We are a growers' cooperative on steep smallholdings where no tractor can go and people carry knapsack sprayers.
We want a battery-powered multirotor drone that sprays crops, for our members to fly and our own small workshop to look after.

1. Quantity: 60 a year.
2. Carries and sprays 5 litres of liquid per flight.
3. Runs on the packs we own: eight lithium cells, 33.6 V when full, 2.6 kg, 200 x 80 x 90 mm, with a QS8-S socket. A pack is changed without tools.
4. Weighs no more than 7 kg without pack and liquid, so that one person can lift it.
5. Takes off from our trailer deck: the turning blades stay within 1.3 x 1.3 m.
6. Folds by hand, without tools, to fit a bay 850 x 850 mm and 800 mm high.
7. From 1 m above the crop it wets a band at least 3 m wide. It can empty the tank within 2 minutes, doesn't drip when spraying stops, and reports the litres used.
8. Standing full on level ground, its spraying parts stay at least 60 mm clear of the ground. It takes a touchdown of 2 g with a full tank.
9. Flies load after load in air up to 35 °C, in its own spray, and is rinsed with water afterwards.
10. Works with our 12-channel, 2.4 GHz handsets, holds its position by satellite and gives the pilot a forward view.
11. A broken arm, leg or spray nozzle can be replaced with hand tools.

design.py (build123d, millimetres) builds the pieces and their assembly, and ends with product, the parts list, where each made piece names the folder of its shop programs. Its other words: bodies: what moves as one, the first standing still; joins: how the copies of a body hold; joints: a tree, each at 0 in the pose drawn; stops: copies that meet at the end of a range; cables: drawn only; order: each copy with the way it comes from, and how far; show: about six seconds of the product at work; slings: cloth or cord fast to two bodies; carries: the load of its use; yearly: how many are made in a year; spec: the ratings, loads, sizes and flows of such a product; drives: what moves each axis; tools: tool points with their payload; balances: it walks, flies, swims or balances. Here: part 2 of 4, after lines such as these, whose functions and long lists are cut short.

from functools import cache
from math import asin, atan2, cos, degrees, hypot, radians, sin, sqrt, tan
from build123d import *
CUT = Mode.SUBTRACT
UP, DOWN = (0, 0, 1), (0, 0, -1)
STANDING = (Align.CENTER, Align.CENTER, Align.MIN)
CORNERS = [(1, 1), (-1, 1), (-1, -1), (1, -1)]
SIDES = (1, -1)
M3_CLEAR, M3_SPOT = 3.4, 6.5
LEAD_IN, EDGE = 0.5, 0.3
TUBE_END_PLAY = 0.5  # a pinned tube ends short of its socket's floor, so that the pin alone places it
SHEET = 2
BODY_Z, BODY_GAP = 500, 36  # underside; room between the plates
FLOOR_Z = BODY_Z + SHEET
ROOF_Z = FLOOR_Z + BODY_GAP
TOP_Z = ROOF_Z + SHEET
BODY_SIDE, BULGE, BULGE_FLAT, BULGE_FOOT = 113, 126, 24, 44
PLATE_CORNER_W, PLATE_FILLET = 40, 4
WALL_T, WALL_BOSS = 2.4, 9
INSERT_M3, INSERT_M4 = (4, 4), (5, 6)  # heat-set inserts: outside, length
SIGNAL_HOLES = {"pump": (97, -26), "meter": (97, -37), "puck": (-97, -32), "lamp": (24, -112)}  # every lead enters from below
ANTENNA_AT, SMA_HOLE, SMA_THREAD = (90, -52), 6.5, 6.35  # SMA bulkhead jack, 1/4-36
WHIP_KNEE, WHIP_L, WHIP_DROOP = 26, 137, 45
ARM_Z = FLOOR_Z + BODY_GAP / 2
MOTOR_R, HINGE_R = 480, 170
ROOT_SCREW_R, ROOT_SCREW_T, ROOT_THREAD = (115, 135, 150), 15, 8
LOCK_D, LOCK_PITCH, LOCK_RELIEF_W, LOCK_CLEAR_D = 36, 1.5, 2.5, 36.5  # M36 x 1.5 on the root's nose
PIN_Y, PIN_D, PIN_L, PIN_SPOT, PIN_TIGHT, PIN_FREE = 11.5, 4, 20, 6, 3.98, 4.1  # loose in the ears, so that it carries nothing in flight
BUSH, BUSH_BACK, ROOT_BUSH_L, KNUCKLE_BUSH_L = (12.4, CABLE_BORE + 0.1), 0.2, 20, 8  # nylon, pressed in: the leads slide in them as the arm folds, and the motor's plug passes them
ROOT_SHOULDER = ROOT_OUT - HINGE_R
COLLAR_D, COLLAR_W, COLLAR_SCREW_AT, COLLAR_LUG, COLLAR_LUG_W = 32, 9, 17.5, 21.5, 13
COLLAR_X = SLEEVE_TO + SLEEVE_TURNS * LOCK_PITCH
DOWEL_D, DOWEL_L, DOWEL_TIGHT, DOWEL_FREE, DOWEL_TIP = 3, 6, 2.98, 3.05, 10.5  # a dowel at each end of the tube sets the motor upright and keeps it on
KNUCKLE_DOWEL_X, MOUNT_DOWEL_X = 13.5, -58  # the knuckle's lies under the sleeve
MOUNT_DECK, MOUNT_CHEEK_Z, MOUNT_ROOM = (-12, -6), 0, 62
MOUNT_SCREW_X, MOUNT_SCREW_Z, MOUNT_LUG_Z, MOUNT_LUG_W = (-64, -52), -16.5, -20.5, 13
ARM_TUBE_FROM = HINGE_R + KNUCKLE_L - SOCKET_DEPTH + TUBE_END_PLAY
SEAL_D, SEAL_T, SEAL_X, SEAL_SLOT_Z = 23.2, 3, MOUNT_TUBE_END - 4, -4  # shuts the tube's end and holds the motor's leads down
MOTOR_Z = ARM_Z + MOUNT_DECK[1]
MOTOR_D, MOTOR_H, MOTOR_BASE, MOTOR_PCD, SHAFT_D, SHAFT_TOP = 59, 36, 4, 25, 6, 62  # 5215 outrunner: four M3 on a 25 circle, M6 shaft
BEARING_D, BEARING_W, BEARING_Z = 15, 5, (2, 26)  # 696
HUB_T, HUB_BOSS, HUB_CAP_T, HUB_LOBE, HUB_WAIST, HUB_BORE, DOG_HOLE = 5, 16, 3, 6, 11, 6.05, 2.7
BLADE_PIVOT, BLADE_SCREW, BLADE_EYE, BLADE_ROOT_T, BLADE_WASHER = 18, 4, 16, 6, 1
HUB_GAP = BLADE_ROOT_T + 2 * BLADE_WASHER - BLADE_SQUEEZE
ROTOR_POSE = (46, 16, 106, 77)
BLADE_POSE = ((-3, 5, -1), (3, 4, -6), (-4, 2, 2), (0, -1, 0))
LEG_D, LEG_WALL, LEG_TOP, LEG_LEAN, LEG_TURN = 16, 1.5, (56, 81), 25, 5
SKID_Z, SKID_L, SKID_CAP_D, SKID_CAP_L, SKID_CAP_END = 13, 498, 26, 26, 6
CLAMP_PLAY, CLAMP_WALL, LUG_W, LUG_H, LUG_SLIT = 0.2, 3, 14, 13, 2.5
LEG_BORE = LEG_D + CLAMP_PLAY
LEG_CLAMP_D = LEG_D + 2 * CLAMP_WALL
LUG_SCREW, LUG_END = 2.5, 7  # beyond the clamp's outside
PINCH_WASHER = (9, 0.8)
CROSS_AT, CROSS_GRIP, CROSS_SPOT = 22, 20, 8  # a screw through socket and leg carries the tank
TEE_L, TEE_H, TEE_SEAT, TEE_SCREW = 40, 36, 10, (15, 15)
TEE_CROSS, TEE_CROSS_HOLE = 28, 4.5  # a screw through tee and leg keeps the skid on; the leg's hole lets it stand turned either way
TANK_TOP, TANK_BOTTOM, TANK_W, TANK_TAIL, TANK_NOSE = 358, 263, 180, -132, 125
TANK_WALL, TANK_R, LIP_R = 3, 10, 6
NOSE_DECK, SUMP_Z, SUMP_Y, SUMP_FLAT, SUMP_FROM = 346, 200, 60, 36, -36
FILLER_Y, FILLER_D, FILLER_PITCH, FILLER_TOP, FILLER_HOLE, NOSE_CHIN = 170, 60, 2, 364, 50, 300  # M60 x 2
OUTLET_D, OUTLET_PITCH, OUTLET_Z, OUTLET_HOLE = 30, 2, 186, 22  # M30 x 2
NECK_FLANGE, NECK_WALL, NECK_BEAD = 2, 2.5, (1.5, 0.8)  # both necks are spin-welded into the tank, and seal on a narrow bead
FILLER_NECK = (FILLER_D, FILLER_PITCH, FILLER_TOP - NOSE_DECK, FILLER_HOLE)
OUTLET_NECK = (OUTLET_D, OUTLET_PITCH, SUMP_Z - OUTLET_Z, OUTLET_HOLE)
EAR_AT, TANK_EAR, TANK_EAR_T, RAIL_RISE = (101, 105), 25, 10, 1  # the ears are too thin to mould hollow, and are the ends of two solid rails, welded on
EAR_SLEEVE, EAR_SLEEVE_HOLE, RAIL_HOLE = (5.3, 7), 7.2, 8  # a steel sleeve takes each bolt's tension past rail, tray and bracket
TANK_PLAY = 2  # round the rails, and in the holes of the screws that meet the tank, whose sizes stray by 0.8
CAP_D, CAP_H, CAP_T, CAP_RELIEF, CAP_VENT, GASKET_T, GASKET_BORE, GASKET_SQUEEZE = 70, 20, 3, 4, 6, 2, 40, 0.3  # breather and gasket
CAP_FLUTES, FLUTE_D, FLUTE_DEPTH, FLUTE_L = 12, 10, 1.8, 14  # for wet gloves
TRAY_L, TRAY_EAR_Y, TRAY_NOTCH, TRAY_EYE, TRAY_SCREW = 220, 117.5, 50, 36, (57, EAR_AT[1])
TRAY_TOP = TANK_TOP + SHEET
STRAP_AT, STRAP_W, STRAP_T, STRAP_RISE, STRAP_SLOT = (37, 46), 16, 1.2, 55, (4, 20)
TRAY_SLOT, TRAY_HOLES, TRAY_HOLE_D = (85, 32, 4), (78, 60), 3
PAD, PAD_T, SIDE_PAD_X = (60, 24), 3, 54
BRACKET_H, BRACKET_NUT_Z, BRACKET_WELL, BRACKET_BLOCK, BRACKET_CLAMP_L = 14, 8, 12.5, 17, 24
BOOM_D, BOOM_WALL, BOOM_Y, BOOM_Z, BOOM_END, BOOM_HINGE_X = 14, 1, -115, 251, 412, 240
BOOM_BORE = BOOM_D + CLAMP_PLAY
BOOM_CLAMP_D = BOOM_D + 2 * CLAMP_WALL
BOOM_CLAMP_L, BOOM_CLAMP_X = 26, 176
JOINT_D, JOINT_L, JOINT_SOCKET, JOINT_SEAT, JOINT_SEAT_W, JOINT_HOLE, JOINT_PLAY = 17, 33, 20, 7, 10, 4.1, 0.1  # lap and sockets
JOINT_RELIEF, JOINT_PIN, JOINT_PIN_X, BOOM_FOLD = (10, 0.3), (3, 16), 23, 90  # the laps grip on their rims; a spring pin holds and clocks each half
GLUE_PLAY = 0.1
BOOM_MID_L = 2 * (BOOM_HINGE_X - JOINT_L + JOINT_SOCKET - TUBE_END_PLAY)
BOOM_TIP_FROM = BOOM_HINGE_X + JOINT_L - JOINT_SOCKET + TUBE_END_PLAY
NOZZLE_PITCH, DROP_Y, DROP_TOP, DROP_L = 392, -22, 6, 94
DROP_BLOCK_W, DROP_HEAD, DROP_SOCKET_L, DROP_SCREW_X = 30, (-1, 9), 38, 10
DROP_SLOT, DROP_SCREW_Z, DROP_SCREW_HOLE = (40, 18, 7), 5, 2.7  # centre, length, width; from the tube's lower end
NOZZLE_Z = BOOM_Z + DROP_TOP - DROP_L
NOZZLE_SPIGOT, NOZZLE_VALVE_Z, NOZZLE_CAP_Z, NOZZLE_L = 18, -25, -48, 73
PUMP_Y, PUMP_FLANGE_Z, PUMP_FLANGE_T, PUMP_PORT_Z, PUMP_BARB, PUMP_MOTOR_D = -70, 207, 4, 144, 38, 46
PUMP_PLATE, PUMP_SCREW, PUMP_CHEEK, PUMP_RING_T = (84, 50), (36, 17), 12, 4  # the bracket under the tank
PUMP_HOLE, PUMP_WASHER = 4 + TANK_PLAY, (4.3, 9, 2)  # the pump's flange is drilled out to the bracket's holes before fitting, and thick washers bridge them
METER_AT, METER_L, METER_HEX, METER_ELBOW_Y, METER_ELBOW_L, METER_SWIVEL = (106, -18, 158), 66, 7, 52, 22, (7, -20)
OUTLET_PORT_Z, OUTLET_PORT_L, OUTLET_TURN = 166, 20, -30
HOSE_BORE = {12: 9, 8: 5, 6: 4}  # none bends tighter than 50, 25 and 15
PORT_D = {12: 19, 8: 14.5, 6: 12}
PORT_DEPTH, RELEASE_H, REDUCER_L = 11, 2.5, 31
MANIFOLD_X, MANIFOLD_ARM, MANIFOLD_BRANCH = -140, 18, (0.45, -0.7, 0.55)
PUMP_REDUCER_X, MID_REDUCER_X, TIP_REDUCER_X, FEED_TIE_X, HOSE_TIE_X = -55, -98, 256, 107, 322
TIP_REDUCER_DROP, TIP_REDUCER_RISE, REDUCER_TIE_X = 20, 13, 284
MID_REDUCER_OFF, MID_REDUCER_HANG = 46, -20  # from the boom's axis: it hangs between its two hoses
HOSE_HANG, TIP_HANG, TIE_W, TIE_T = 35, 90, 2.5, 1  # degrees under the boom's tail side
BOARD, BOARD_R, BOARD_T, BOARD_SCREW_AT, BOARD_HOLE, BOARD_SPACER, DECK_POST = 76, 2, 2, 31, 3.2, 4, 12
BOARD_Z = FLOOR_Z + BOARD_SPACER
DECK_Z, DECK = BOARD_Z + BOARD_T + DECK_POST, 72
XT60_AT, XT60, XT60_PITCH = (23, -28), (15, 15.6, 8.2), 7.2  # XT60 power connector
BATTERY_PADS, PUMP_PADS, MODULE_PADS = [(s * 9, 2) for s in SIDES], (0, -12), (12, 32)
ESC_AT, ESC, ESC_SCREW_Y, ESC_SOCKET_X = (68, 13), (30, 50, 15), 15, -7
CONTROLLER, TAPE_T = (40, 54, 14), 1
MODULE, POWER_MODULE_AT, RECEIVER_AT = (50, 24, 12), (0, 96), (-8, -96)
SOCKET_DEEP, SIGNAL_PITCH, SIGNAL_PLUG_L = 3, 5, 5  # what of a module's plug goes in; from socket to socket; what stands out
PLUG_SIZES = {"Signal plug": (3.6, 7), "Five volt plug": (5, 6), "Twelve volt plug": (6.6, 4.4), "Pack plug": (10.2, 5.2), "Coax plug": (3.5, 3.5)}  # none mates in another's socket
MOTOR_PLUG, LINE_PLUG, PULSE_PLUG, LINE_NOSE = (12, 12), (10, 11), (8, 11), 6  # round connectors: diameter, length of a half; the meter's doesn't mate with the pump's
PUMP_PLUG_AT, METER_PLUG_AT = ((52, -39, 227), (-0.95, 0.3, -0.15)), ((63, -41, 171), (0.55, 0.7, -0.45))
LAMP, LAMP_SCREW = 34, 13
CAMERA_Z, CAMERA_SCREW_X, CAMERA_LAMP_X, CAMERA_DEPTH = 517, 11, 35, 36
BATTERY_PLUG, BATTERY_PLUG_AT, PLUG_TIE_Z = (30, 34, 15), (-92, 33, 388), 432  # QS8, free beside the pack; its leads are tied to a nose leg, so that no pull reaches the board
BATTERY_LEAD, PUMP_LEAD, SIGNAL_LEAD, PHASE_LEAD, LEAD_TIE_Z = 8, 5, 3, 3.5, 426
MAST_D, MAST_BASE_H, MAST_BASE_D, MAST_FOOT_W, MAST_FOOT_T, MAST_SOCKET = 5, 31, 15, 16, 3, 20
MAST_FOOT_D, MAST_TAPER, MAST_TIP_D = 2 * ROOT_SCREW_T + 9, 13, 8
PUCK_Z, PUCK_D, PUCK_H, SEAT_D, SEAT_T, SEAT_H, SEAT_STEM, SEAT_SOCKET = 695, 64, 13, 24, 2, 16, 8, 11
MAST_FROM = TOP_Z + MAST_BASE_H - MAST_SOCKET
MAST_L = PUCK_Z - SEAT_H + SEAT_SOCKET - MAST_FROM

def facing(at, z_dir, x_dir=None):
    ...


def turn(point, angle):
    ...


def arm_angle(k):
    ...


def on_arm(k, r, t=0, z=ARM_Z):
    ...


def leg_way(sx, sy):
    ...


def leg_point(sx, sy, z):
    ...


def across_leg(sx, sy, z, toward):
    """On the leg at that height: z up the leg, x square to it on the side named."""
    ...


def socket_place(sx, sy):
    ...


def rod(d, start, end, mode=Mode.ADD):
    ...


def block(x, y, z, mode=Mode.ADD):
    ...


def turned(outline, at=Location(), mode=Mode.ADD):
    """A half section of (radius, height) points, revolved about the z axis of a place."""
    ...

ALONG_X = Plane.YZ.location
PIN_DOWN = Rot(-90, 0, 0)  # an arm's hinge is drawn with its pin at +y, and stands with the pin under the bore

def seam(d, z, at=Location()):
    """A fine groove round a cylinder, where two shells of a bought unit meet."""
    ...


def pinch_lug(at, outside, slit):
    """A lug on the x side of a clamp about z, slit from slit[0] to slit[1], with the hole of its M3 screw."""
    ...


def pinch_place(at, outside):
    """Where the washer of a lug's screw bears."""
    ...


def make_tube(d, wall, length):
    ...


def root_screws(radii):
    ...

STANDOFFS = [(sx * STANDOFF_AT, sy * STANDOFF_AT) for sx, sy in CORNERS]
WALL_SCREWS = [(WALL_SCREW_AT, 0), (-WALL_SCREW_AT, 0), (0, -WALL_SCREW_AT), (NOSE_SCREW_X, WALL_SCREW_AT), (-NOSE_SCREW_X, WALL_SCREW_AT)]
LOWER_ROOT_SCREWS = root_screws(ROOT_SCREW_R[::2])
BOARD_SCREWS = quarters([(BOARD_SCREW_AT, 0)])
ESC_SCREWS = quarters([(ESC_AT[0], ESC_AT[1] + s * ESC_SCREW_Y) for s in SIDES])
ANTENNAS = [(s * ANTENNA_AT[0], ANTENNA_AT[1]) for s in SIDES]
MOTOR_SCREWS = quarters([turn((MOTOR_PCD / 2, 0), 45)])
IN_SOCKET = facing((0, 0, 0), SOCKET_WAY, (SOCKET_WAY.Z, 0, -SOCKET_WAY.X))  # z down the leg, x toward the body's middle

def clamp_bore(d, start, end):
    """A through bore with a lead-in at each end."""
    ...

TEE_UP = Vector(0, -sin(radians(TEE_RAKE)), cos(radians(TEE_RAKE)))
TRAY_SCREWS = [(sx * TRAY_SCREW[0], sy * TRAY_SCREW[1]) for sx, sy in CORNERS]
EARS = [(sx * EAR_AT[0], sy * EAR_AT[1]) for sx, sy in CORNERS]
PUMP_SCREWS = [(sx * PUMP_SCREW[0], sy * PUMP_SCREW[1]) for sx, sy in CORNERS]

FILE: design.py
@cache
def make_tank_rail():
    with BuildPart() as rail:
        with BuildSketch():
            RectangleRounded(2 * EAR_AT[0] + TANK_EAR, TANK_EAR, 6)
            with GridLocations(2 * EAR_AT[0], 0, 2, 1):
                Circle(RAIL_HOLE / 2, mode=CUT)
        extrude(amount=TANK_EAR_T)
        with Locations((0, 0, TANK_EAR_T)), GridLocations(2 * TRAY_SCREW[0], 0, 2, 1):
            Hole(INSERT_M3[0] / 2, INSERT_M3[1] + 2)
    return rail.part


def neck_outline(d, pitch, high, hole):
    """From the bead down the outside to the spigot's end, and the bore. The flange lies on z = 0."""
    crest, root, spigot, relief, bore, lip = d / 2, d / 2 - 0.7 * pitch, hole / 2 - 0.1, NECK_FLANGE + 1.5 * pitch, hole / 2 - NECK_WALL, high - NECK_BEAD[1]
    return [(bore + NECK_BEAD[0], high), (bore + NECK_BEAD[0], lip), (root, lip), (crest, lip + root - crest), (crest, relief), (root, relief), (root, NECK_FLANGE),
            (crest + 2, NECK_FLANGE), (crest + 2, 0), (spigot, 0), (spigot, -TANK_WALL), (bore, -TANK_WALL), (bore, high)]


@cache
def make_filler_neck():
    with BuildPart() as neck:
        turned(neck_outline(*FILLER_NECK))
    return neck.part


@cache
def make_outlet_neck():
    with BuildPart() as neck:
        turned(neck_outline(*OUTLET_NECK))
    return neck.part


@cache
def make_filler_cap():
    """The face that presses the gasket lies at z = 0."""
    out, bore, rim = CAP_D / 2, FILLER_D / 2, CAP_T - CAP_H
    with BuildPart() as cap:
        turned([(CAP_VENT / 2, 0), (bore + 0.5, 0), (bore + 0.5, -CAP_RELIEF), (bore, -CAP_RELIEF), (bore, rim + LEAD_IN), (bore + LEAD_IN, rim),
                (out - LEAD_IN, rim), (out, rim + LEAD_IN), (out, CAP_T), (CAP_VENT / 2, CAP_T)])
        fillet(cap.edges().group_by(Axis.Z)[-1].sort_by(SortBy.LENGTH)[-1], CAP_T)
        with Locations((0, 0, CAP_T - FLUTE_L)), PolarLocations(out + FLUTE_D / 2 - FLUTE_DEPTH, CAP_FLUTES):
            Cylinder(FLUTE_D / 2, FLUTE_L, align=STANDING, mode=CUT)
    return cap.part


@cache
def make_breather():
    """A duckbill valve: it lets air in as the tank empties, and nothing out. Its bead catches under the cap's top."""
    r = CAP_VENT / 2 + 0.2
    with BuildPart() as breather:
        turned([(0, CAP_T + 1), (4.5, CAP_T + 1), (4.5, CAP_T), (r, CAP_T), (r, 0), (r + 0.5, 0), (r - 0.3, -2), (0, -2)])
        with BuildSketch(Plane.XY.offset(-2)):
            Circle(r - 0.4)
        with BuildSketch(Plane.XY.offset(-9)):
            Ellipse(r - 0.4, 0.5)
        loft()
        rod(3.5, (0, 0, CAP_T + 1), (0, 0, -3), CUT)
    return breather.part


@cache
def make_cap_gasket():
    return make_tube(FILLER_D + 0.8, (FILLER_D + 0.8 - GASKET_BORE) / 2, GASKET_T)


@cache
def make_tray():
    ear_x, ear_from = EAR_AT[0] + TANK_EAR / 2, EAR_AT[1] - TANK_EAR / 2
    quarter = [(TANK_W / 2, ear_from), (ear_x, ear_from), (ear_x, TRAY_EAR_Y), (TRAY_NOTCH + 6, TRAY_EAR_Y), (TRAY_NOTCH, TRAY_L / 2)]
    with BuildPart() as tray:
        with BuildSketch() as plan:
            Polygon(*[(sx * x, sy * y) for sx, sy in CORNERS for x, y in quarter[::sx * sy]], align=None)
            fillet(plan.vertices(), PLATE_FILLET)
            Circle(TRAY_EYE / 2, mode=CUT)
            with GridLocations(2 * STRAP_AT[0], 2 * STRAP_AT[1], 2, 2):
                SlotOverall(STRAP_SLOT[1] + STRAP_SLOT[0], STRAP_SLOT[0], rotation=90, mode=CUT)
            with GridLocations(0, 2 * TRAY_SLOT[0], 1, 2):
                SlotOverall(*TRAY_SLOT[1:], mode=CUT)
        extrude(amount=SHEET)
        with Locations(*TRAY_SCREWS):
            Hole((3 + TANK_PLAY) / 2)
        with Locations(*EARS):
            Hole(EAR_SLEEVE_HOLE / 2)
        with GridLocations(2 * TRAY_HOLES[0], TRAY_HOLES[1], 2, 3):
            Hole(TRAY_HOLE_D / 2)
    return tray.part


@cache
def make_battery_pad():
    with BuildPart() as pad:
        with BuildSketch():
            RectangleRounded(*PAD, 2)
        extrude(amount=PAD_T)
    return pad.part


@cache
def make_battery_strap():
    x, under, top = STRAP_AT[0] - (STRAP_SLOT[0] - STRAP_T) / 2, -SHEET - STRAP_T / 2, STRAP_RISE
    with BuildPart() as strap:
        with BuildSketch(Plane.XZ):
            with BuildLine():
                Polyline((-x, 3), (-x, under), (x, under), (x, 3))
                Spline((x, 3), (x + 2, 20), (x - 17, top - 13), (-15, top), (-x - 7, top - 14), (-x - 6, 18), (-x, 3), tangents=((0, 1), (0, -1)))
                Spline((x + 1, 12), (x + 13, 20), (x + 18, 33), (x + 10, 32), (x + 1, 20))  # the free end, turned back through its ring
            trace(line_width=STRAP_T)
        extrude(amount=STRAP_W / 2, both=True)
    return strap.part


def bracket_lug(sx, sy):
    return across_leg(sx, sy, TRAY_TOP + BRACKET_CLAMP_L / 2 + 3, (sx, 0, 0))


@cache
def make_tank_bracket():
    """For the leg at +x, +y; the origin lies on the tray, under the bolt. The legs spread downward, so the tray wedges the four brackets on them."""
    home = Pos(-EAR_AT[0], -EAR_AT[1], -TRAY_TOP)
    foot, up = (home * Pos(leg_point(1, 1, TRAY_TOP))).position, -leg_way(1, 1)
    with BuildPart() as bracket:
        rod(LEG_CLAMP_D, foot - up * LEG_D, foot + up * BRACKET_CLAMP_L)
        with BuildSketch():
            RectangleRounded(BRACKET_BLOCK, BRACKET_BLOCK, 3)
            SlotCenterPoint(((foot.X - 4) / 2, foot.Y / 2), (foot.X - 4, foot.Y), BRACKET_BLOCK - 3)
        extrude(amount=BRACKET_H)
        pinch_lug(home * bracket_lug(1, 1), LEG_CLAMP_D, (-2 * BRACKET_CLAMP_L, BRACKET_CLAMP_L))
        clamp_bore(LEG_BORE, foot - up * LEG_D, foot + up * BRACKET_CLAMP_L)
        split(bisect_by=Plane.XY)
        rod(EAR_SLEEVE_HOLE, (0, 0, 0), (0, 0, BRACKET_H), CUT)
        rod(BRACKET_WELL, (0, 0, BRACKET_NUT_Z), (0, 0, BRACKET_H), CUT)  # for washer, nut and its socket wrench
    return bracket.part


@cache
def make_left_tank_bracket():
    with BuildPart() as bracket:
        add(make_tank_bracket())
        mirror(about=Plane.YZ, mode=Mode.REPLACE)
    return bracket.part


# Pump

@cache
def make_pump_bracket():
    with BuildPart() as bracket:
        with BuildSketch():
            RectangleRounded(*PUMP_PLATE, 5)
        extrude(amount=TANK_BOTTOM - PUMP_FLANGE_Z)
        inside = PUMP_PLATE[0] / 2 - PUMP_CHEEK
        block((-inside, inside), (-PUMP_PLATE[1], PUMP_PLATE[1]), (PUMP_RING_T, TANK_BOTTOM), CUT)
        block((-PUMP_PLATE[0], PUMP_PLATE[0]), (6 - PUMP_SCREW[1], PUMP_SCREW[1] - 6), (PUMP_CHEEK, TANK_BOTTOM), CUT)
        Hole(PUMP_MOTOR_D / 2 - 2)
        with Locations(*PUMP_SCREWS):
            Hole(PUMP_HOLE / 2)
    return bracket.part


@cache
def make_pump():
    """Its flange bears on z = 0; the motor stands above, the head hangs below."""
    port, motor = PUMP_PORT_Z - PUMP_FLANGE_Z, PUMP_MOTOR_D / 2 - 2.5
    with BuildPart() as pump:
        with BuildSketch():
            RectangleRounded(*PUMP_PLATE, 5)
            with Locations(*PUMP_SCREWS):
                Circle(PUMP_HOLE / 2, mode=CUT)
        extrude(amount=-PUMP_FLANGE_T)
        with BuildSketch(Plane.XY.offset(-PUMP_FLANGE_T)):
            RectangleRounded(60, 48, 12)
        extrude(amount=-30)
        with Locations((0, 0, -34)), GridLocations(46, 34, 2, 2):
            Cylinder(2.7, 5)
        turned([(0, 41), (motor - 2, 41), (motor, 39), (motor, -34), (21, -34), (21, port - 5), (15, port - 16), (0, port - 16)])
        for z in (-41, port + 11):
            seam(42, z)
        for s in SIDES:
            turned([(0, 0), (7, 0), (7, 24), (4.8, 24), (4.8, PUMP_BARB - 2), (4, PUMP_BARB), (0, PUMP_BARB)], facing((0, 0, port), (s, 0, 0)))
        rod(7, (-PUMP_BARB, 0, port), (PUMP_BARB, 0, port), CUT)
        rod(30, (0, 0, port - 4), (0, 0, -36), CUT)  # valve chamber under the diaphragm
        turned([(0, 38), (3.05, 38), (3.05, 35), (motor - 2, 35), (motor - 2, 4), (3.05, 4), (3.05, -14), (16, -14), (16, -33), (0, -33)], mode=CUT)
    return pump.part


@cache
def make_pump_rotor():
    with BuildPart() as rotor:
        rod(6, (0, 0, -30), (0, 0, 37.9))
        rod(PUMP_MOTOR_D - 10, (0, 0, 4.1), (0, 0, 32))
        rod(22, (2, 0, -32), (2, 0, -22))  # eccentric
    return rotor.part


def push_port(at, hose, length):
    """The barrel of a push-in port, whose mouth lies at a place and looks along its z."""
    r = PORT_D[hose] / 2
    turned([(0, -length), (r - 1.5, -length), (r, 1.5 - length), (r, -0.8), (r - 0.8, 0), (0, 0)], at)


def push_bore(at, hose, length):
    turned([(0, -length), (HOSE_BORE[hose] / 2, -length), (HOSE_BORE[hose] / 2, -PORT_DEPTH), (hose / 2, -PORT_DEPTH), (hose / 2, 0), (0, 0)], at, CUT)


@cache
def make_release_ring(hose):
    r = PORT_D[hose] / 2
    with BuildPart() as ring:
        turned([(hose / 2 + 0.05, 0), (r - 1.8, 0), (r - 1.8, 0.8), (r - 0.3, 0.8), (r - 0.3, RELEASE_H), (hose / 2 + 0.05, RELEASE_H)])
    return ring.part


REDUCER_PORTS = [facing((0, 0, 0), DOWN), Pos(0, 0, REDUCER_L)]


@cache
def make_reducer(inlet, outlet):
    with BuildPart() as reducer:
        rod(outlet + 2, (0, 0, 1), (0, 0, REDUCER_L - 1))
        for at, hose in zip(REDUCER_PORTS, (inlet, outlet)):
            push_port(at, hose, PORT_DEPTH + 2.5)
        push_bore(REDUCER_PORTS[0], inlet, PORT_DEPTH + 1)
        push_bore(REDUCER_PORTS[1], outlet, REDUCER_L - PORT_DEPTH)
    return reducer.part


MANIFOLD_PORTS = [facing(Vector(way).normalized() * (MANIFOLD_ARM + extra), way) for way, extra in ((DOWN, 0), ((1, 0, 0), 0), ((-1, 0, 0), 0), (MANIFOLD_BRANCH, 5))]


@cache
def make_manifold():
    with BuildPart() as manifold:
        Sphere(7)
        for at in MANIFOLD_PORTS:
            rod(10, (0, 0, 0), at.position * 0.9)
            push_port(at, 8, PORT_DEPTH - 1)
        Box(6, 6, 6, mode=CUT)
        for at in MANIFOLD_PORTS:
            push_bore(at, 8, at.position.length - 1)
    return manifold.part


METER_ELBOWS = [Pos(METER_AT) * facing((0, s * METER_ELBOW_Y, 0), (0, s, 0), (-cos(radians(a)), 0, sin(radians(a)))) for s, a in zip(SIDES, METER_SWIVEL)]  # inlet, outlet
ELBOW_PORT = Pos(METER_ELBOW_L, 0) * ALONG_X


@cache
def make_flow_meter():
    with BuildPart() as meter:
        with Locations((-9, 0, 0)):
            Cylinder(18, 28)
        fillet(meter.edges().filter_by(GeomType.CIRCLE), 3)
        seam(36, 6, Pos(-9, 0))
        rod(18, (0, -METER_L / 2, 0), (0, METER_L / 2, 0))
        rod(HOSE_BORE[12], (0, -METER_L / 2, 0), (0, METER_L / 2, 0), CUT)
        rod(28, (-9, 0, -6), (-9, 0, 6), CUT)  # turbine chamber
    return meter.part


@cache
def make_meter_nipple():
    """Its thread in the meter and its swivel in the elbow are left off"""
    with BuildPart() as nipple:
        with BuildSketch(Plane.XY.offset(METER_L / 2 - METER_ELBOW_Y)):
            RegularPolygon(9.5, 6, major_radius=False)
            Circle(HOSE_BORE[12] / 2, mode=CUT)
        extrude(amount=METER_HEX)
    return nipple.part


@cache
def make_meter_elbow():
    foot = METER_L / 2 + METER_HEX - METER_ELBOW_Y
    with BuildPart() as elbow:
        turned([(0, foot), (8.5, foot), (8.5, 6), (6, 8.5), (0, 8.5)])
        rod(15, (0, 0, 0), (METER_ELBOW_L - 1, 0, 0))
        push_port(ELBOW_PORT, 12, PORT_DEPTH + 2)
        rod(HOSE_BORE[12], (0, 0, foot), (0, 0, 5), CUT)
        push_bore(ELBOW_PORT, 12, METER_ELBOW_L - 1)
    return elbow.part


OUTLET_PORT = Rot(0, 0, OUTLET_TURN) * facing((OUTLET_PORT_L, 0, OUTLET_PORT_Z - OUTLET_Z), (1, 0, 0))


@cache
def make_outlet():
    """Screws onto the sump's neck, whose end lies at z = 0; its strainer stands up into the tank."""
    low = OUTLET_PORT_Z - OUTLET_Z
    with BuildPart() as outlet:
        turned([(0, low - 11), (7, low - 11), (10.5, low - 7), (10.5, -8), (18, -4), (18, 11), (OUTLET_D / 2, 11), (OUTLET_D / 2, 0), (8, 0), (8, 40), (0, 40)])
        push_port(OUTLET_PORT, 12, OUTLET_PORT_L - 4)
        rod(12, (0, 0, low - 5), (0, 0, 38), CUT)
        push_bore(OUTLET_PORT, 12, OUTLET_PORT_L)
        with Locations((0, 0, 26)), PolarLocations(0, 3, 0, 180):
            Box(20, 2.5, 22, mode=CUT)  # windows; their mesh is left off
    return outlet.part


# Boom

def boom_leg_lug(s):
    return across_leg(s, -1, BOOM_Z + 6, (0, 1, 0))


def boom_tube_lug(s):
    return facing((s * BOOM_CLAMP_X, BOOM_Y, BOOM_Z), (-1, 0, 0), DOWN)


@cache
def make_boom_clamp():
    """For the leg at +x; the origin lies on the boom's axis."""
    home = Pos(-BOOM_CLAMP_X, -BOOM_Y, -BOOM_Z)
    leg, half = home * boom_leg_lug(1), BOOM_CLAMP_L / 2
    ends = [(leg * Pos(0, 0, s * half)).position for s in SIDES]
    with BuildPart() as clamp:
        rod(LEG_CLAMP_D, *ends)
        rod(BOOM_CLAMP_D, (-half, 0, 0), (half, 0, 0))
        block((-half, 2), (0, leg.position.Y), (-3, 8))
        pinch_lug(leg, LEG_CLAMP_D, (-BOOM_CLAMP_L, BOOM_CLAMP_L))
        pinch_lug(home * boom_tube_lug(1), BOOM_CLAMP_D, (-half, half))
        clamp_bore(LEG_BORE, *ends)
        clamp_bore(BOOM_BORE, (-half, 0, 0), (half, 0, 0))
    return clamp.part


@cache
def make_left_boom_clamp():
    with BuildPart() as clamp:
        add(make_boom_clamp())
        mirror(about=Plane.YZ, mode=Mode.REPLACE)
    return clamp.part


BOOM_PIN_FROM = JOINT_PIN_X - JOINT_L + JOINT_SOCKET - TUBE_END_PLAY  # a tube's end


@cache
def make_boom_tube():
    with BuildPart() as tube:
        add(make_tube(BOOM_D, BOOM_WALL, BOOM_MID_L))
        for z in (BOOM_PIN_FROM, BOOM_MID_L - BOOM_PIN_FROM):
            rod(JOINT_PIN[0], (0, -BOOM_D, z), (0, BOOM_D, z), CUT)
    return tube.part


@cache
def make_boom_tip():
    with BuildPart() as tube:
        add(make_tube(BOOM_D, BOOM_WALL, BOOM_END - BOOM_TIP_FROM))
        rod(JOINT_PIN[0], (0, -BOOM_D, BOOM_PIN_FROM), (0, BOOM_D, BOOM_PIN_FROM), CUT)
    return tube.part


def joint_corner():
    """What is taken off the lap so that it can swing."""
    with BuildSketch(mode=Mode.PRIVATE) as corner:
        Rectangle(JOINT_D, JOINT_D, align=Align.MIN)
        Circle((JOINT_D - JOINT_PLAY) / 2, mode=CUT)
    return corner.sketch


@cache
def make_boom_joint():
    """One half of a lap hinge about z. The square corner at -y stops it straight."""
    r, bore = JOINT_D / 2, (BOOM_D + JOINT_PLAY) / 2
    with BuildPart() as joint:
        turned([(0, r), (r, r), (r, 0.3 - JOINT_L), (r - 0.3, -JOINT_L), (bore + 0.3, -JOINT_L), (bore, 0.3 - JOINT_L), (bore, JOINT_SOCKET - JOINT_L), (0, JOINT_SOCKET - JOINT_L)], ALONG_X)
        block((-r - JOINT_PLAY, r), (-r, r), (0, r), CUT)
        block((-JOINT_SEAT_W / 2, JOINT_SEAT_W / 2), (-r, r), (-r, -JOINT_SEAT), CUT)
        extrude(joint_corner(), -r, mode=CUT)
        CounterBoreHole(JOINT_HOLE / 2, JOINT_RELIEF[0] / 2, JOINT_RELIEF[1])
        with Locations((-JOINT_PIN_X, 0)):
            Hole(JOINT_PIN[0] / 2)
    return joint.part


DROP_LUG_Y = BOOM_CLAMP_D / 2 + LUG_SCREW + 1


@cache
def make_drop_bracket():
    r, half, bore = BOOM_CLAMP_D / 2, DROP_BLOCK_W / 2, BOOM_BORE / 2
    with BuildPart() as bracket:
        with BuildSketch(Plane.YZ):
            Circle(r)
            with Locations((r + 1, 0)):
                RectangleRounded(2 * LUG_END, LUG_W, 1)
        extrude(amount=half, both=True)
        with BuildSketch(Plane.XY.offset(DROP_HEAD[0])) as head:
            Rectangle(DROP_BLOCK_W, r + 1 - DROP_Y, align=(Align.CENTER, Align.MAX))
            fillet(head.vertices().group_by(Axis.Y)[0], 4)
        extrude(amount=DROP_HEAD[1] - DROP_HEAD[0])
        rod(BOOM_CLAMP_D, (0, DROP_Y, DROP_HEAD[0]), (0, DROP_Y, -DROP_SOCKET_L))
        clamp_bore(BOOM_BORE, (-half, 0, 0), (half, 0, 0))
        turned([(0, DROP_TOP), (bore, DROP_TOP), (bore, LEAD_IN - DROP_SOCKET_L), (bore + LEAD_IN, -DROP_SOCKET_L), (0, -DROP_SOCKET_L)], Pos(0, DROP_Y), CUT)
        rod(BOOM_D - 2 * BOOM_WALL, (0, DROP_Y, DROP_TOP), (0, DROP_Y, DROP_HEAD[1]), CUT)
        block((-half, half), (0, BOOM_CLAMP_D), (-LUG_SLIT / 2, LUG_SLIT / 2), CUT)
        for s in SIDES:
            rod(M3_CLEAR, (s * DROP_SCREW_X, DROP_LUG_Y, -r), (s * DROP_SCREW_X, DROP_LUG_Y, r), CUT)
    return bracket.part


@cache
def make_drop_tube():
    with BuildPart() as tube:
        add(make_tube(BOOM_D, BOOM_WALL, DROP_L))
        with BuildSketch(Plane.YZ):
            with Locations((0, DROP_SLOT[0])):
                SlotOverall(*DROP_SLOT[1:], rotation=90)  # the hose goes in here
            with Locations((0, DROP_SCREW_Z)):
                Circle(DROP_SCREW_HOLE / 2)
        extrude(amount=BOOM_D, mode=CUT)
    return tube.part


@cache
def make_nozzle():
    """The drop tube ends at z = 0; the anti-drip valve looks along x."""
    spigot = BOOM_D / 2 - BOOM_WALL - 0.05
    with BuildPart() as nozzle:
        turned([(0, NOZZLE_SPIGOT), (spigot - LEAD_IN, NOZZLE_SPIGOT), (spigot, NOZZLE_SPIGOT - LEAD_IN), (spigot, 0), (8.5, 0), (8.5, -12), (7, -14), (7, NOZZLE_CAP_Z + 6),
                (11, NOZZLE_CAP_Z + 3), (11, NOZZLE_CAP_Z), (9, NOZZLE_CAP_Z), (9, NOZZLE_CAP_Z - 10), (0, NOZZLE_CAP_Z - 10)])
        turned([(0, 0), (6.5, 0), (6.5, 8), (11, 11), (11, 15), (14.5, 15), (15.5, 16), (15.5, 27), (14, 28.5), (7.5, 29), (7, 39), (6, 40), (0, 40)], Pos(0, 0, NOZZLE_VALVE_Z) * ALONG_X)
        with Locations(Pos(21.5, 0, NOZZLE_VALVE_Z) * ALONG_X), PolarLocations(15.5, 8):
            Box(2, 2.4, 10)
        push_bore(Pos(0, 0, NOZZLE_SPIGOT), 6, NOZZLE_SPIGOT - NOZZLE_CAP_Z + 10)
        for s in SIDES:
            rod(2.5, (s * 2.6, 0, DROP_SCREW_Z), (s * BOOM_D, 0, DROP_SCREW_Z), CUT)
    return nozzle.part


@cache
def make_nozzle_cap():
    tip = -NOZZLE_L - NOZZLE_CAP_Z
    with BuildPart() as cap:
        turned([(9, 0), (12, 0), (12.5, -1), (12.5, -10), (10, -17), (6, tip + 2), (3, tip), (1, tip), (1, tip + 4), (2, -10), (9, -10)])
        with Locations((0, 0, -6)), PolarLocations(12.5, 6):
            Box(2.4, 2.4, 11)
    return cap.part


def hung(x, distance, angle=HOSE_HANG):
    """A point beside the boom's axis, that many degrees under its tail side."""
    return Vector(x, BOOM_Y - distance * cos(radians(angle)), BOOM_Z - distance * sin(radians(angle)))


def tie_place(x, angle=HOSE_HANG):
    return facing(hung(x, 0), (1, 0, 0), hung(x, 1, angle) - hung(x, 0))


@cache
def make_cable_tie(tube, held, apart=None):
    """Drawn round a tube and what it holds, which lies toward x: against the tube, or so far apart."""
    apart = apart or (tube + held) / 2

    def loop(grow):
        a, b = tube / 2 + grow, held / 2 + grow
        lean = 90 - degrees(asin((a - b) / apart))
        with BuildSketch(mode=Mode.PRIVATE) as both:
            Circle(a)
            with Locations((apart, 0)):
                Circle(b)
            Polygon(turn((a, 0), lean), turn((a, 0), -lean), *[Vector(turn((b, 0), s * lean)) + (apart, 0) for s in (-1, 1)], align=None)
        return both.sketch

    with BuildPart() as tie:
        extrude(loop(TIE_T), TIE_W / 2, both=True)
        with Locations(Rot(0, 0, 225) * Pos(tube / 2 + 2.3, 0)):
            Box(3.6, 5, 4.7)
        extrude(loop(0), TIE_W, both=True, mode=CUT)
    return tie.part


@cache
def make_hose_clamp():
    with BuildPart() as clamp:
        Cylinder(6.8, 7)
        block((6.3, 10), (-2, 2), (-3.5, 3.5))
        Hole(6, 7)
    return clamp.part


OUTLET_AT = Pos(0, SUMP_Y, OUTLET_Z)
PUMP_REDUCER = facing((PUMP_REDUCER_X, PUMP_Y, PUMP_PORT_Z), (-1, 0, 0))
MANIFOLD = Pos(hung(MANIFOLD_X, (BOOM_D + PORT_D[8]) / 2))
REDUCERS = [facing(hung(MID_REDUCER_X, MID_REDUCER_OFF, MID_REDUCER_HANG), (1, 0, 0))]
REDUCERS += [facing(hung(s * TIP_REDUCER_X, TIP_REDUCER_DROP, TIP_HANG), (s, 0, tan(radians(TIP_REDUCER_RISE)))) for s in SIDES]
DROPS = [(0, -1), (NOZZLE_PITCH, -1), (-NOZZLE_PITCH, 1)]  # x, and the side that the hose comes from


def plugged(port, ends=False):
    """The straight run of a hose out of a push-in port, or into it at the hose's end."""
    way = Plane(port).z_dir
    run = [(port.position + way * d, -way if ends else way) for d in (-PORT_DEPTH, RELEASE_H + 0.5)]
    return run[::-1] if ends else run


def barbed(s):
    return [(Vector(s * x, PUMP_Y, PUMP_PORT_Z), Vector(-1, 0, 0)) for x in (PUMP_BARB + 1, PUMP_BARB - 14)][::s]


def into_drop(x, s):
    y, slot = BOOM_Y + DROP_Y, NOZZLE_Z + DROP_SLOT[0]
    return [((x + s * 11, y, slot + 5.5), (-s * 0.8, 0, -0.6)), ((x, y, slot - 13), DOWN), ((x, y, NOZZLE_Z + NOZZLE_SPIGOT - PORT_DEPTH), DOWN)]


def along_boom(x, distance, s, angle):
    return [(hung(x + s * d, distance, angle), (s, 0, 0)) for d in (-2, 2)]

# outside diameter, and points with the hose's direction there
HOSES = {
    "Suction hose": (12, plugged(OUTLET_AT * OUTLET_PORT) + plugged(METER_ELBOWS[0] * ELBOW_PORT, True)),
    "Meter hose": (12, plugged(METER_ELBOWS[1] * ELBOW_PORT) + barbed(1)),
    "Pump hose": (12, barbed(-1) + plugged(PUMP_REDUCER * REDUCER_PORTS[0], True)),
    "Riser hose": (8, plugged(PUMP_REDUCER * REDUCER_PORTS[1]) + [((-128, -91, 165), (-0.55, -0.6, 0.6))] + plugged(MANIFOLD * MANIFOLD_PORTS[0], True)),
    "Centre feed hose": (8, plugged(MANIFOLD * MANIFOLD_PORTS[3]) + plugged(REDUCERS[0] * REDUCER_PORTS[0], True)),
    "Right feed hose": (8, plugged(MANIFOLD * MANIFOLD_PORTS[1]) + [((0, -119, 236), (1, 0, 0))] + along_boom(FEED_TIE_X, (BOOM_D + 8) / 2, 1, 65)
                        + [((195, -132, 232), (1, 0, 0))] + plugged(REDUCERS[1] * REDUCER_PORTS[0], True)),
    "Left feed hose": (8, plugged(MANIFOLD * MANIFOLD_PORTS[2]) + [((-203, -131, 232), (-1, 0.1, -0.1))] + plugged(REDUCERS[2] * REDUCER_PORTS[0], True)),
    "Centre drop hose": (6, plugged(REDUCERS[0] * REDUCER_PORTS[1]) + [((-33, -149, 243), (0.55, 0.3, -0.8))] + into_drop(*DROPS[0])),
    "Right drop hose": (6, plugged(REDUCERS[1] * REDUCER_PORTS[1]) + along_boom(HOSE_TIE_X, (BOOM_D + 6) / 2, 1, TIP_HANG) + into_drop(*DROPS[1])),
    "Left drop hose": (6, plugged(REDUCERS[2] * REDUCER_PORTS[1]) + along_boom(-HOSE_TIE_X, (BOOM_D + 6) / 2, -1, TIP_HANG) + into_drop(*DROPS[2])),
}


def make_hose(name):
    d, run = HOSES[name]
    run = [(Vector(p) - Vector(run[0][0]), Vector(way).normalized()) for p, way in run]
    with BuildPart() as hose:
        with BuildLine() as path:
            for (a, u), (b, v) in zip(run, run[1:]):
                if (u - v).length < 1e-6 and (b - a).cross(u).length < 1e-6:
                    Line(a, b)
                else:
                    Bezier(a, a + u * (b - a).length * 0.36, b - v * (b - a).length * 0.36, b)
        with BuildSketch(Plane(run[0][0], z_dir=run[0][1])):
            Circle(d / 2)
            Circle(HOSE_BORE[d] / 2, mode=CUT)
        sweep(path=path.wire())
    return hose.part


# Mast and avionics

@cache
def make_mast_base():
    stem, bore = MAST_BASE_D / 2, (MAST_D + GLUE_PLAY) / 2
    with BuildPart() as base:
        turned([(0, 0), (MAST_FOOT_D / 2, 0), (MAST_FOOT_D / 2, MAST_FOOT_T), (stem, MAST_FOOT_T), (stem, MAST_BASE_H - MAST_TAPER), (MAST_TIP_D / 2, MAST_BASE_H), (bore, MAST_BASE_H),
                (bore, MAST_BASE_H - MAST_SOCKET), (0, MAST_BASE_H - MAST_SOCKET)])
        Box(MAST_FOOT_W, 2 * MAST_FOOT_D, 4 * MAST_BASE_H, mode=Mode.INTERSECT)
        with GridLocations(0, 2 * ROOT_SCREW_T, 1, 2):
            Hole(M3_CLEAR / 2)
    return base.part


@cache
def make_mast():
    with BuildPart() as mast:
        Cylinder(MAST_D / 2, MAST_L, align=STANDING)
    return mast.part


@cache
def make_puck_seat():
    bore = (MAST_D + GLUE_PLAY) / 2
    with BuildPart() as seat:
        turned([(bore, 0), (SEAT_STEM / 2 - LEAD_IN, 0), (SEAT_STEM / 2, LEAD_IN), (SEAT_STEM / 2, SEAT_H - SEAT_T), (SEAT_D / 2, SEAT_H - SEAT_T), (SEAT_D / 2, SEAT_H), (0, SEAT_H),
                (0, SEAT_SOCKET), (bore, SEAT_SOCKET)])
    return seat.part


@cache
def make_satellite_puck():
    with BuildPart() as puck:
        with BuildSketch(Plane.XZ):
            with BuildLine():
                Polyline((PUCK_D / 2 - 10, PUCK_H), (0, PUCK_H), (0, 0), (PUCK_D / 2 - 10, 0))
                EllipticalCenterArc((PUCK_D / 2 - 10, PUCK_H / 2), 10, PUCK_H / 2, start_angle=-90, arc_size=180)
            make_face()
        revolve()
        turned([(20.5, PUCK_H), (20.5, PUCK_H - 0.6), (21.5, PUCK_H - 0.6), (21.5, PUCK_H)], mode=CUT)
        seam(PUCK_D, PUCK_H / 2)
    return puck.part


@cache
def make_antenna():
    """An SMA jack through the plate, whose underside is z = 0, with a whip that points toward +x. Its friction knee is drawn fixed"""
    with BuildPart() as antenna:
        turned([(0, 8), (SMA_THREAD / 2, 8), (SMA_THREAD / 2, 0), (4.8, 0), (4.8, -10), (4.2, -11), (4.2, -WHIP_KNEE), (0, -WHIP_KNEE)])
        with Locations((0, 0, -WHIP_KNEE)):
            Sphere(4.8)
        turned([(0, 0), (4.2, 0), (4.2, 40), (3.3, 46), (3, WHIP_L - 1.5), (1.8, WHIP_L), (0, WHIP_L)], Pos(0, 0, -WHIP_KNEE) * Rot(0, 90 + WHIP_DROOP, 0))
    return antenna.part


@cache
def make_status_lamp():
    with BuildPart() as lamp:
        with BuildSketch():
            RectangleRounded(LAMP, LAMP, 3)
        extrude(amount=2)
        with BuildSketch(Plane.XY.offset(2)):
            RectangleRounded(LAMP - 4, LAMP - 4, 3)
        with BuildSketch(Plane.XY.offset(11)):
            RectangleRounded(16, 16, 3)
        loft()
        with Locations((0, 0, 9)):
            Sphere(4)
        with Locations(*[(s * LAMP_SCREW, s * LAMP_SCREW, 12) for s in SIDES]):
            CounterBoreHole(1.2, 2.4, 10)
    return lamp.part


@cache
def make_camera():
    """Its back lies on z = 0 and it looks along z."""
    with BuildPart() as camera:
        with BuildSketch(Plane.XY.offset(4)):
            SlotCenterToCenter(2 * CAMERA_LAMP_X + 4, 29)
        extrude(amount=CAMERA_DEPTH - 4)
        fillet(camera.edges().group_by(Axis.Z)[-1], 2)
        with BuildSketch():
            RectangleRounded(2 * BULGE_FLAT, 35, 6)
        extrude(amount=CAMERA_DEPTH + 1)
        turned([(0, CAMERA_DEPTH - 1), (4, CAMERA_DEPTH - 2), (7, CAMERA_DEPTH - 2), (8, CAMERA_DEPTH + 1), (0, CAMERA_DEPTH + 1)], mode=CUT)
        for s in SIDES:
            rod(19, (s * CAMERA_LAMP_X, 0, CAMERA_DEPTH - 2), (s * CAMERA_LAMP_X, 0, CAMERA_DEPTH), CUT)
            rod(3, (s * CAMERA_SCREW_X, 0, 0), (s * CAMERA_SCREW_X, 0, 7), CUT)
    return camera.part


@cache
def make_camera_lens():
    with BuildPart() as lens:
        Cylinder(9.5, 2.5, align=STANDING)
        chamfer(lens.edges().group_by(Axis.Z)[-1], 0.5)
    return lens.part


def keyed_round(r):
    with BuildSketch(mode=Mode.PRIVATE) as nose:
        Circle(r)
        with Locations((2 * r - 0.8, 0)):
            Rectangle(2 * r, 2 * r, mode=CUT)
    return nose.sketch


MOTOR_SOCKET = facing((ESC_SOCKET_X, ESC[1] / 2, ESC[2] / 2), (0, 1, 0), UP)


@cache
def make_speed_controller():
    """Its flat base is screwed down on heat paste, which is left off"""
    with BuildPart() as esc:
        Box(*ESC, align=STANDING)
        chamfer(esc.edges().group_by(Axis.Z)[-1], 1)
        extrude(MOTOR_SOCKET * keyed_round(MOTOR_PLUG[0] / 2 - 1), -LINE_NOSE, mode=CUT)
        for s in SIDES:
            rod(3, (0, s * ESC_SCREW_Y, 0), (0, s * ESC_SCREW_Y, 6), CUT)
    return esc.part


def plug_section(kind, grow=0):
    width, height = PLUG_SIZES[kind]
    with BuildSketch(mode=Mode.PRIVATE) as section:
        if kind == "Coax plug":
            Circle((width + grow) / 2)
        else:
            Rectangle(width + grow, height + grow)
            chamfer(section.vertices().group_by(Axis.Y)[0], 0.8)
    return section.sketch


def make_case(size, home, ports):
    """A closed module with a keyed socket for each plug; their pins are left off"""
    with BuildPart() as case:
        with BuildSketch():
            RectangleRounded(size[0], size[1], 2)
        extrude(amount=size[2])
        chamfer(case.edges().group_by(Axis.Z)[-1], 0.8)
        for port, at in ports.items():
            extrude(home.inverse() * at * plug_section(PLUG_OF[port]), -SOCKET_DEEP, mode=CUT)
    return case.part


@cache
def make_module_plug(kind):
    """The socket's mouth lies at z = 0."""
    with BuildPart() as plug:
        extrude(Plane.XY.offset(-SOCKET_DEEP) * plug_section(kind, 0.02), SOCKET_DEEP + SIGNAL_PLUG_L)
    return plug.part


@cache
def make_line_connector(d, length, plug):
    """One half of a round connector with a flat for its key. The halves meet at z = 0, the socket below and the plug above."""
    way, nose = (1, d / 2 - 0.99) if plug else (-1, d / 2 - 1)
    with BuildPart() as housing:
        turned([(0, 0), (d / 2, 0), (d / 2, way * (length - 3)), (d / 2 - 0.8, way * length), (0, way * length)])
        extrude(keyed_round(nose), -LINE_NOSE, mode=Mode.ADD if plug else CUT)
    return housing.part


@cache
def make_tape():
    with BuildPart() as tape:
        with BuildSketch():
            RectangleRounded(CONTROLLER[0] - 4, CONTROLLER[1] - 4, 2)
        extrude(amount=TAPE_T)
    return tape.part


def make_connector(length, width, height, nose=0):
    """A two-pole housing along x, keyed on its minus side, toward -y; with a nose it is a plug, without one a socket."""
    def keyed(inset):
        w, h = width / 2 - inset, height / 2 - inset
        return Face(Wire.make_polygon([(0, y, height / 2 + z) for y, z in ((w, h), (2 - w, h), (-w, h - 2), (-w, 2 - h), (2 - w, -h), (w, -h))]))

    with BuildPart() as housing:
        extrude(keyed(0), length, dir=(1, 0, 0))
        if nose:
            extrude(keyed(0.98), nose, dir=(-1, 0, 0))
        else:
            extrude(Pos(length, 0) * keyed(1), 7, dir=(-1, 0, 0), mode=CUT)
    return housing.part


@cache
def make_grommet(hole, bore, outside, lip):
    with BuildPart() as grommet:
        turned([(bore / 2, -lip), (outside / 2 - 1, -lip), (outside / 2, 0), (hole / 2, 0), (hole / 2, SHEET), (outside / 2, SHEET), (outside / 2 - 1, SHEET + lip), (bore / 2, SHEET + lip)])
    return grommet.part


# Standard fasteners

HEADS = {"cap": {3: (5.5, 3), 4: (7, 4), 5: (8.5, 5)}, "button": {3: (5.7, 1.65), 4: (7.6, 2.2)}, "pan": {2.2: (4.2, 1.8), 2.5: (5, 2.1)}}


@cache
def make_screw(d, length, head="cap"):
    across, high = HEADS[head][d]
    crown = 0.9 if head == "cap" else 0.55
    with BuildPart() as screw:
        turned([(0, -length), (0.38 * d, -length), (d / 2, 0.12 * d - length), (d / 2, 0), (across / 2, 0), (across / 2, high * (0.9 if head == "cap" else 0.3)), (across / 2 * crown, high), (0, high)])
        with BuildSketch(Plane.XY.offset(high)):
            RegularPolygon(0.4 * d if head == "cap" else 0.3 * d, 6, major_radius=False)
        extrude(amount=-0.55 * high, mode=CUT)
    return screw.part


@cache
def make_nut(d, flats, high, ring=0):
    with BuildPart() as nut:
        with BuildSketch():
            RegularPolygon(flats / 2, 6, major_radius=False)
        extrude(amount=high)
        if ring:
            Cylinder(0.47 * flats, high + ring, align=STANDING)
        Hole(d / 2)
    return nut.part


@cache
def make_pinch_screw():
    """The captive washer bears on z = 0."""
    with BuildPart() as screw:
        with Locations((0, 0, PINCH_WASHER[1])):
            add(make_screw(3, 20))
        Cylinder(PINCH_WASHER[0] / 2, PINCH_WASHER[1], align=STANDING)
    return screw.part


@cache
def make_pinch_nut():
    with BuildPart() as nut:
        add(make_nut(3, 5.5, 3, 1.5))
        turned([(2, 0), (4, 0), (4, 0.6), (2, 1.4)])
    return nut.part


@cache
def make_spring_pin(d, length):
    with BuildPart() as pin:
        Cylinder(d / 2, length)
        chamfer(pin.edges().filter_by(GeomType.CIRCLE), EDGE)
        Hole(0.3 * d)
        block((-0.18, 0.18), (-d, 0), (-length, length), CUT)
    return pin.part


@cache
def make_knurled_nut():
    with BuildPart() as nut:
        turned([(2, 0), (4, 0), (4, 5.2), (8, 5.2), (8, 9.2), (2, 9.2)])
    return nut.part


@cache
def make_ring(bore, outside, low, high):
    with BuildPart() as ring:
        rod(outside, (0, 0, low), (0, 0, high))
        if bore:
            Hole(bore / 2)
    return ring.part


# Where each copy stands

FLIP = Rot(180, 0, 0)
ARMS = range(4)
HINGES = [on_arm(k, HINGE_R) for k in ARMS]
MOUNTS = [on_arm(k, MOTOR_R) for k in ARMS]
MOTORS = [on_arm(k, MOTOR_R, 0, MOTOR_Z) for k in ARMS]
ROTORS = [Pos(MOTORS[k].position) * Rot(0, 0, ROTOR_POSE[k]) for k in ARMS]
BLADE_Z = MOTOR_H + HUB_T + HUB_GAP / 2
PIVOTS = [[ROTORS[k] * Rot(0, 0, 120 * i) * Pos(BLADE_PIVOT, 0, BLADE_Z) * Rot(0, 0, BLADE_POSE[k][i]) for i in range(3)] for k in ARMS]
COLLARS = [at * Pos(COLLAR_X, 0) * ALONG_X for at in HINGES]
TEES = [facing(leg_point(sx, sy, SKID_Z), (-leg_way(sx, sy).X, 0, -leg_way(sx, sy).Z), (sy * -leg_way(sx, sy).Z, 0, sy * leg_way(sx, sy).X)) for sx, sy in CORNERS]
TEE_SIDES = (1, -1, 1, -1)  # of the screws' heads
LEG_SOCKETS = [socket_place(*c) * IN_SOCKET for c in CORNERS]
CROSS_SCREWS = [at * facing((0, sx * sy * CROSS_GRIP / 2, CROSS_AT), (0, sx * sy, 0)) for at, (sx, sy) in zip(LEG_SOCKETS, CORNERS)]
CROSS_SCREWS += [at * Pos(TEE_UP * TEE_CROSS) * facing((side * CROSS_GRIP / 2, 0, 0), (side, 0, 0)) for at, side in zip(TEES, TEE_SIDES)]
BOOM_JOINTS = [Pos(s * BOOM_HINGE_X, BOOM_Y, BOOM_Z) * Rot(0, a, 0) for s, a in ((1, 0), (-1, 180), (1, 180), (-1, 0))]
BOOM_HINGES = [(s * BOOM_HINGE_X, BOOM_Y) for s in SIDES]
SKID_X = leg_point(1, 1, SKID_Z).X
DROP_BRACKETS = [Pos(x, BOOM_Y, BOOM_Z) for x, _ in DROPS]
DROP_TUBES = [Pos(x, BOOM_Y + DROP_Y, NOZZLE_Z) * Rot(0, 0, 90 - 90 * s) for x, s in DROPS]
MAST_AT = on_arm(2, ROOT_SCREW_R[0], 0, 0)
MAST_SCREWS = [turn((ROOT_SCREW_R[0], s * ROOT_SCREW_T), arm_angle(2)) for s in SIDES]
LAMP_AT = facing((0, -BULGE, ARM_Z), (0, -1, 0), (1, 0, 0))
CAMERA_AT = facing((0, BULGE, CAMERA_Z), (0, 1, 0), (1, 0, 0))
CAP_Z = FILLER_TOP + GASKET_T - GASKET_SQUEEZE
SOCKETS = [Rot(0, 0, 90 * k) * Pos(*XT60_AT, BOARD_Z + BOARD_T) for k in ARMS]
TAIL, NOSE, EAST, WEST = (0, -1, 0), (0, 1, 0), (1, 0, 0), (-1, 0, 0)
CONTROLLER_Z = DECK_Z + SHEET + TAPE_T
PORT_Z = CONTROLLER_Z + CONTROLLER[2] / 2
CONTROLLER_PORTS = {name: Rot(0, 0, 90 * k) * facing((CONTROLLER[k % 2] / 2, n * SIGNAL_PITCH, PORT_Z), EAST, NOSE) for name, k, n in (
    ("pump", 0, -1), ("meter", 0, -2), ("5 V in", 1, 0), ("puck", 2, 0), ("receiver", 3, -2), ("lamp", 3, 0), *[(f"rotor {k + 1}", k, 2) for k in ARMS])}
MODULE_PORTS = [{name: facing((x + s * MODULE[0] / 2, y + n * SIGNAL_PITCH, FLOOR_Z + MODULE[2] / 2), (s, 0, 0), (0, s, 0)) for name, s, n in ports} for (x, y), ports in (
    (POWER_MODULE_AT, (("pack in", 1, 0), ("5 V out", -1, -1), ("12 V out", -1, 1))),
    (RECEIVER_AT, (("video", 1, 1), ("serial", -1, 1), ("right antenna", 1, -1), ("left antenna", -1, -1))))]
SIGNAL_PORTS = CONTROLLER_PORTS | MODULE_PORTS[0] | MODULE_PORTS[1]
PLUG_OF = {port: "Signal plug" for port in SIGNAL_PORTS} | {"5 V in": "Five volt plug", "5 V out": "Five volt plug", "12 V out": "Twelve volt plug", "pack in": "Pack plug",
                                                           "right antenna": "Coax plug", "left antenna": "Coax plug"}
PLUGGED = {kind: [port for port in SIGNAL_PORTS if PLUG_OF[port] == kind] for kind in PLUG_SIZES}
CONTROLLER_AT, MODULES_AT = Pos(0, 0, CONTROLLER_Z), [Pos(*at, FLOOR_Z) for at in (POWER_MODULE_AT, RECEIVER_AT)]
ESCS = [Rot(0, 0, 90 * k) * Pos(*ESC_AT, FLOOR_Z) for k in ARMS]
PUMP_PLUG, METER_PLUG = facing(*PUMP_PLUG_AT), facing(*METER_PLUG_AT)
PLUG_TIE, PUMP_TIE = across_leg(-1, 1, PLUG_TIE_Z, TAIL), across_leg(1, -1, LEAD_TIE_Z, NOSE)
LEADS_OFF = sqrt((LEG_D + BATTERY_LEAD) ** 2 - BATTERY_LEAD ** 2) / 2  # the pack's two leads, side by side against the leg

PINCHES = {
    "Bracket": [pinch_place(bracket_lug(*c), LEG_CLAMP_D) for c in CORNERS],
    "Tee": [at * facing((side * LUG_W / 2, s * TEE_SCREW[0], TEE_SCREW[1]), (side, 0, 0)) for at, side in zip(TEES, TEE_SIDES) for s in SIDES],
    "Boom clamp": [pinch_place(boom_leg_lug(s), LEG_CLAMP_D) for s in SIDES] + [pinch_place(boom_tube_lug(s), BOOM_CLAMP_D) for s in SIDES],
    "Drop": [at * Pos(s * DROP_SCREW_X, DROP_LUG_Y, -LUG_W / 2) * FLIP for at in DROP_BRACKETS for s in SIDES],
}


def above(points, z):
    return [Pos(x, y, z) for x, y in points]


def below(points, z):
    return [Pos(x, y, z) * FLIP for x, y in points]


PLACES = {
    "Bottom plate": [Pos(0, 0, BODY_Z)],
    "Top plate": [Pos(0, 0, ROOF_Z)],
    "Standoff": above(STANDOFFS, FLOOR_Z),
    "Side wall": [Pos(0, 0, FLOOR_Z) * Rot(0, 0, a) for a in (0, 180)],
    "Tail wall": [Pos(0, 0, FLOOR_Z) * Rot(0, 0, -90)],
    "Nose wall": [Pos(0, 0, FLOOR_Z) * Rot(0, 0, 90)],
    "Wall insert": above(WALL_SCREWS, ROOF_Z) + below(WALL_SCREWS, FLOOR_Z),
    "Wall screw": above(WALL_SCREWS, TOP_Z) + below(WALL_SCREWS, BODY_Z),
    "Top screw": above([p for p in root_screws(ROOT_SCREW_R) if p not in MAST_SCREWS] + STANDOFFS, TOP_Z),
    "Bottom screw": below(LOWER_ROOT_SCREWS + STANDOFFS, BODY_Z),
    "Power grommet": above(BATTERY_PADS, BODY_Z),
    "Lead grommet": [Pos(*PUMP_PADS, BODY_Z)],
    "Signal grommet": above(SIGNAL_HOLES.values(), BODY_Z),
    "Board spacer": above(BOARD_SCREWS, FLOOR_Z),
    "Power board": [Pos(0, 0, BOARD_Z)],
    "Power socket": SOCKETS,
    "Power plug": [at * Pos(XT60[0], 0) for at in SOCKETS],
    "Deck post": above(BOARD_SCREWS, BOARD_Z + BOARD_T),
    "Board screw": below(BOARD_SCREWS, BODY_Z),
    "Deck": [Pos(0, 0, DECK_Z)],
    "Deck screw": above(BOARD_SCREWS, DECK_Z + SHEET),
    "Foam tape": [Pos(0, 0, DECK_Z + SHEET)],
    "Flight controller": [CONTROLLER_AT],
    "Power module": MODULES_AT[:1],
    "Receiver": MODULES_AT[1:],
    **{kind: [SIGNAL_PORTS[port] for port in ports] for kind, ports in PLUGGED.items()},
    "Speed controller": ESCS,
    "Controller screw": below(ESC_SCREWS, BODY_Z),
    "Antenna": [Pos(x, y, BODY_Z) * Rot(0, 0, a) for (x, y), a in zip(ANTENNAS, (0, 180))],
    "Antenna nut": above(ANTENNAS, FLOOR_Z),
    "Status lamp": [LAMP_AT],
    "Lamp screw": [LAMP_AT * Pos(s * LAMP_SCREW, s * LAMP_SCREW, 2) for s in SIDES],
    "Camera": [CAMERA_AT],
    "Camera lamp": [CAMERA_AT * Pos(s * CAMERA_LAMP_X, 0, CAMERA_DEPTH - 2) for s in SIDES],
    "Camera screw": [CAMERA_AT * Pos(s * CAMERA_SCREW_X, 0, -WALL_T) * FLIP for s in SIDES],
    "Battery plug": [facing(BATTERY_PLUG_AT, UP, NOSE) * Pos(-BATTERY_PLUG[0], 0, -BATTERY_PLUG[2] / 2)],
    "Plug tie": [PLUG_TIE],
    "Pump lead tie": [PUMP_TIE],
    "Line socket": [PUMP_PLUG],
    "Line plug": [PUMP_PLUG],
    "Pulse socket": [METER_PLUG],
    "Pulse plug": [METER_PLUG],
    "Motor plug": [at * MOTOR_SOCKET for at in ESCS],
    "Mast base": [MAST_AT * Pos(0, 0, TOP_Z)],
    "Mast screw": above(MAST_SCREWS, TOP_Z + MAST_FOOT_T),
    "Mast": [MAST_AT * Pos(0, 0, MAST_FROM)],
    "Puck seat": [MAST_AT * Pos(0, 0, PUCK_Z - SEAT_H)],
    "Satellite puck": [MAST_AT * Pos(0, 0, PUCK_Z)],
    "Arm root": HINGES,
    "Arm knuckle": [at * PIN_DOWN for at in HINGES],
    "Hinge pin": [at * PIN_DOWN * Pos(0, PIN_Y, -PIN_L / 2) for at in HINGES],
    "Root bush": [at * Pos(-BUSH_BACK - ROOT_BUSH_L, 0) * ALONG_X for at in HINGES],
    "Knuckle bush": [at * Pos(BUSH_BACK, 0) * ALONG_X for at in HINGES],
    "Lock ring": [at * Pos(ROOT_SHOULDER + LOCK_RELIEF_W / 2, 0) * ALONG_X for at in HINGES],
    "Lock sleeve": [at * ALONG_X for at in HINGES],
    "Arm collar": COLLARS,
    "Collar screw": [at * facing((COLLAR_LUG_W / 2, -COLLAR_SCREW_AT, COLLAR_W / 2), (1, 0, 0)) for at in COLLARS],
    "Arm tube": [on_arm(k, ARM_TUBE_FROM) * ALONG_X for k in ARMS],
    "Tube dowel": [at * facing((x, DOWEL_TIP, 0), NOSE) for k in ARMS for at, x in ((HINGES[k], KNUCKLE_DOWEL_X), (MOUNTS[k], MOUNT_DOWEL_X))],
    "Tube seal": [at * Pos(SEAL_X, 0) * ALONG_X for at in MOUNTS],
    "Motor mount": MOUNTS,
    "Mount screw": [at * facing((x, MOUNT_LUG_W / 2, MOUNT_SCREW_Z), (0, 1, 0)) for at in MOUNTS for x in MOUNT_SCREW_X],
    "Motor base": MOTORS,
    "Motor stator": MOTORS,
    "Motor bearing": [at * Pos(0, 0, z) for at in MOTORS for z in BEARING_Z],
    "Motor bell": ROTORS,
    "Motor shaft": ROTORS,
    "Motor screw": [at * screw for at in MOTORS for screw in below(MOTOR_SCREWS, MOUNT_DECK[0] - MOUNT_DECK[1])],
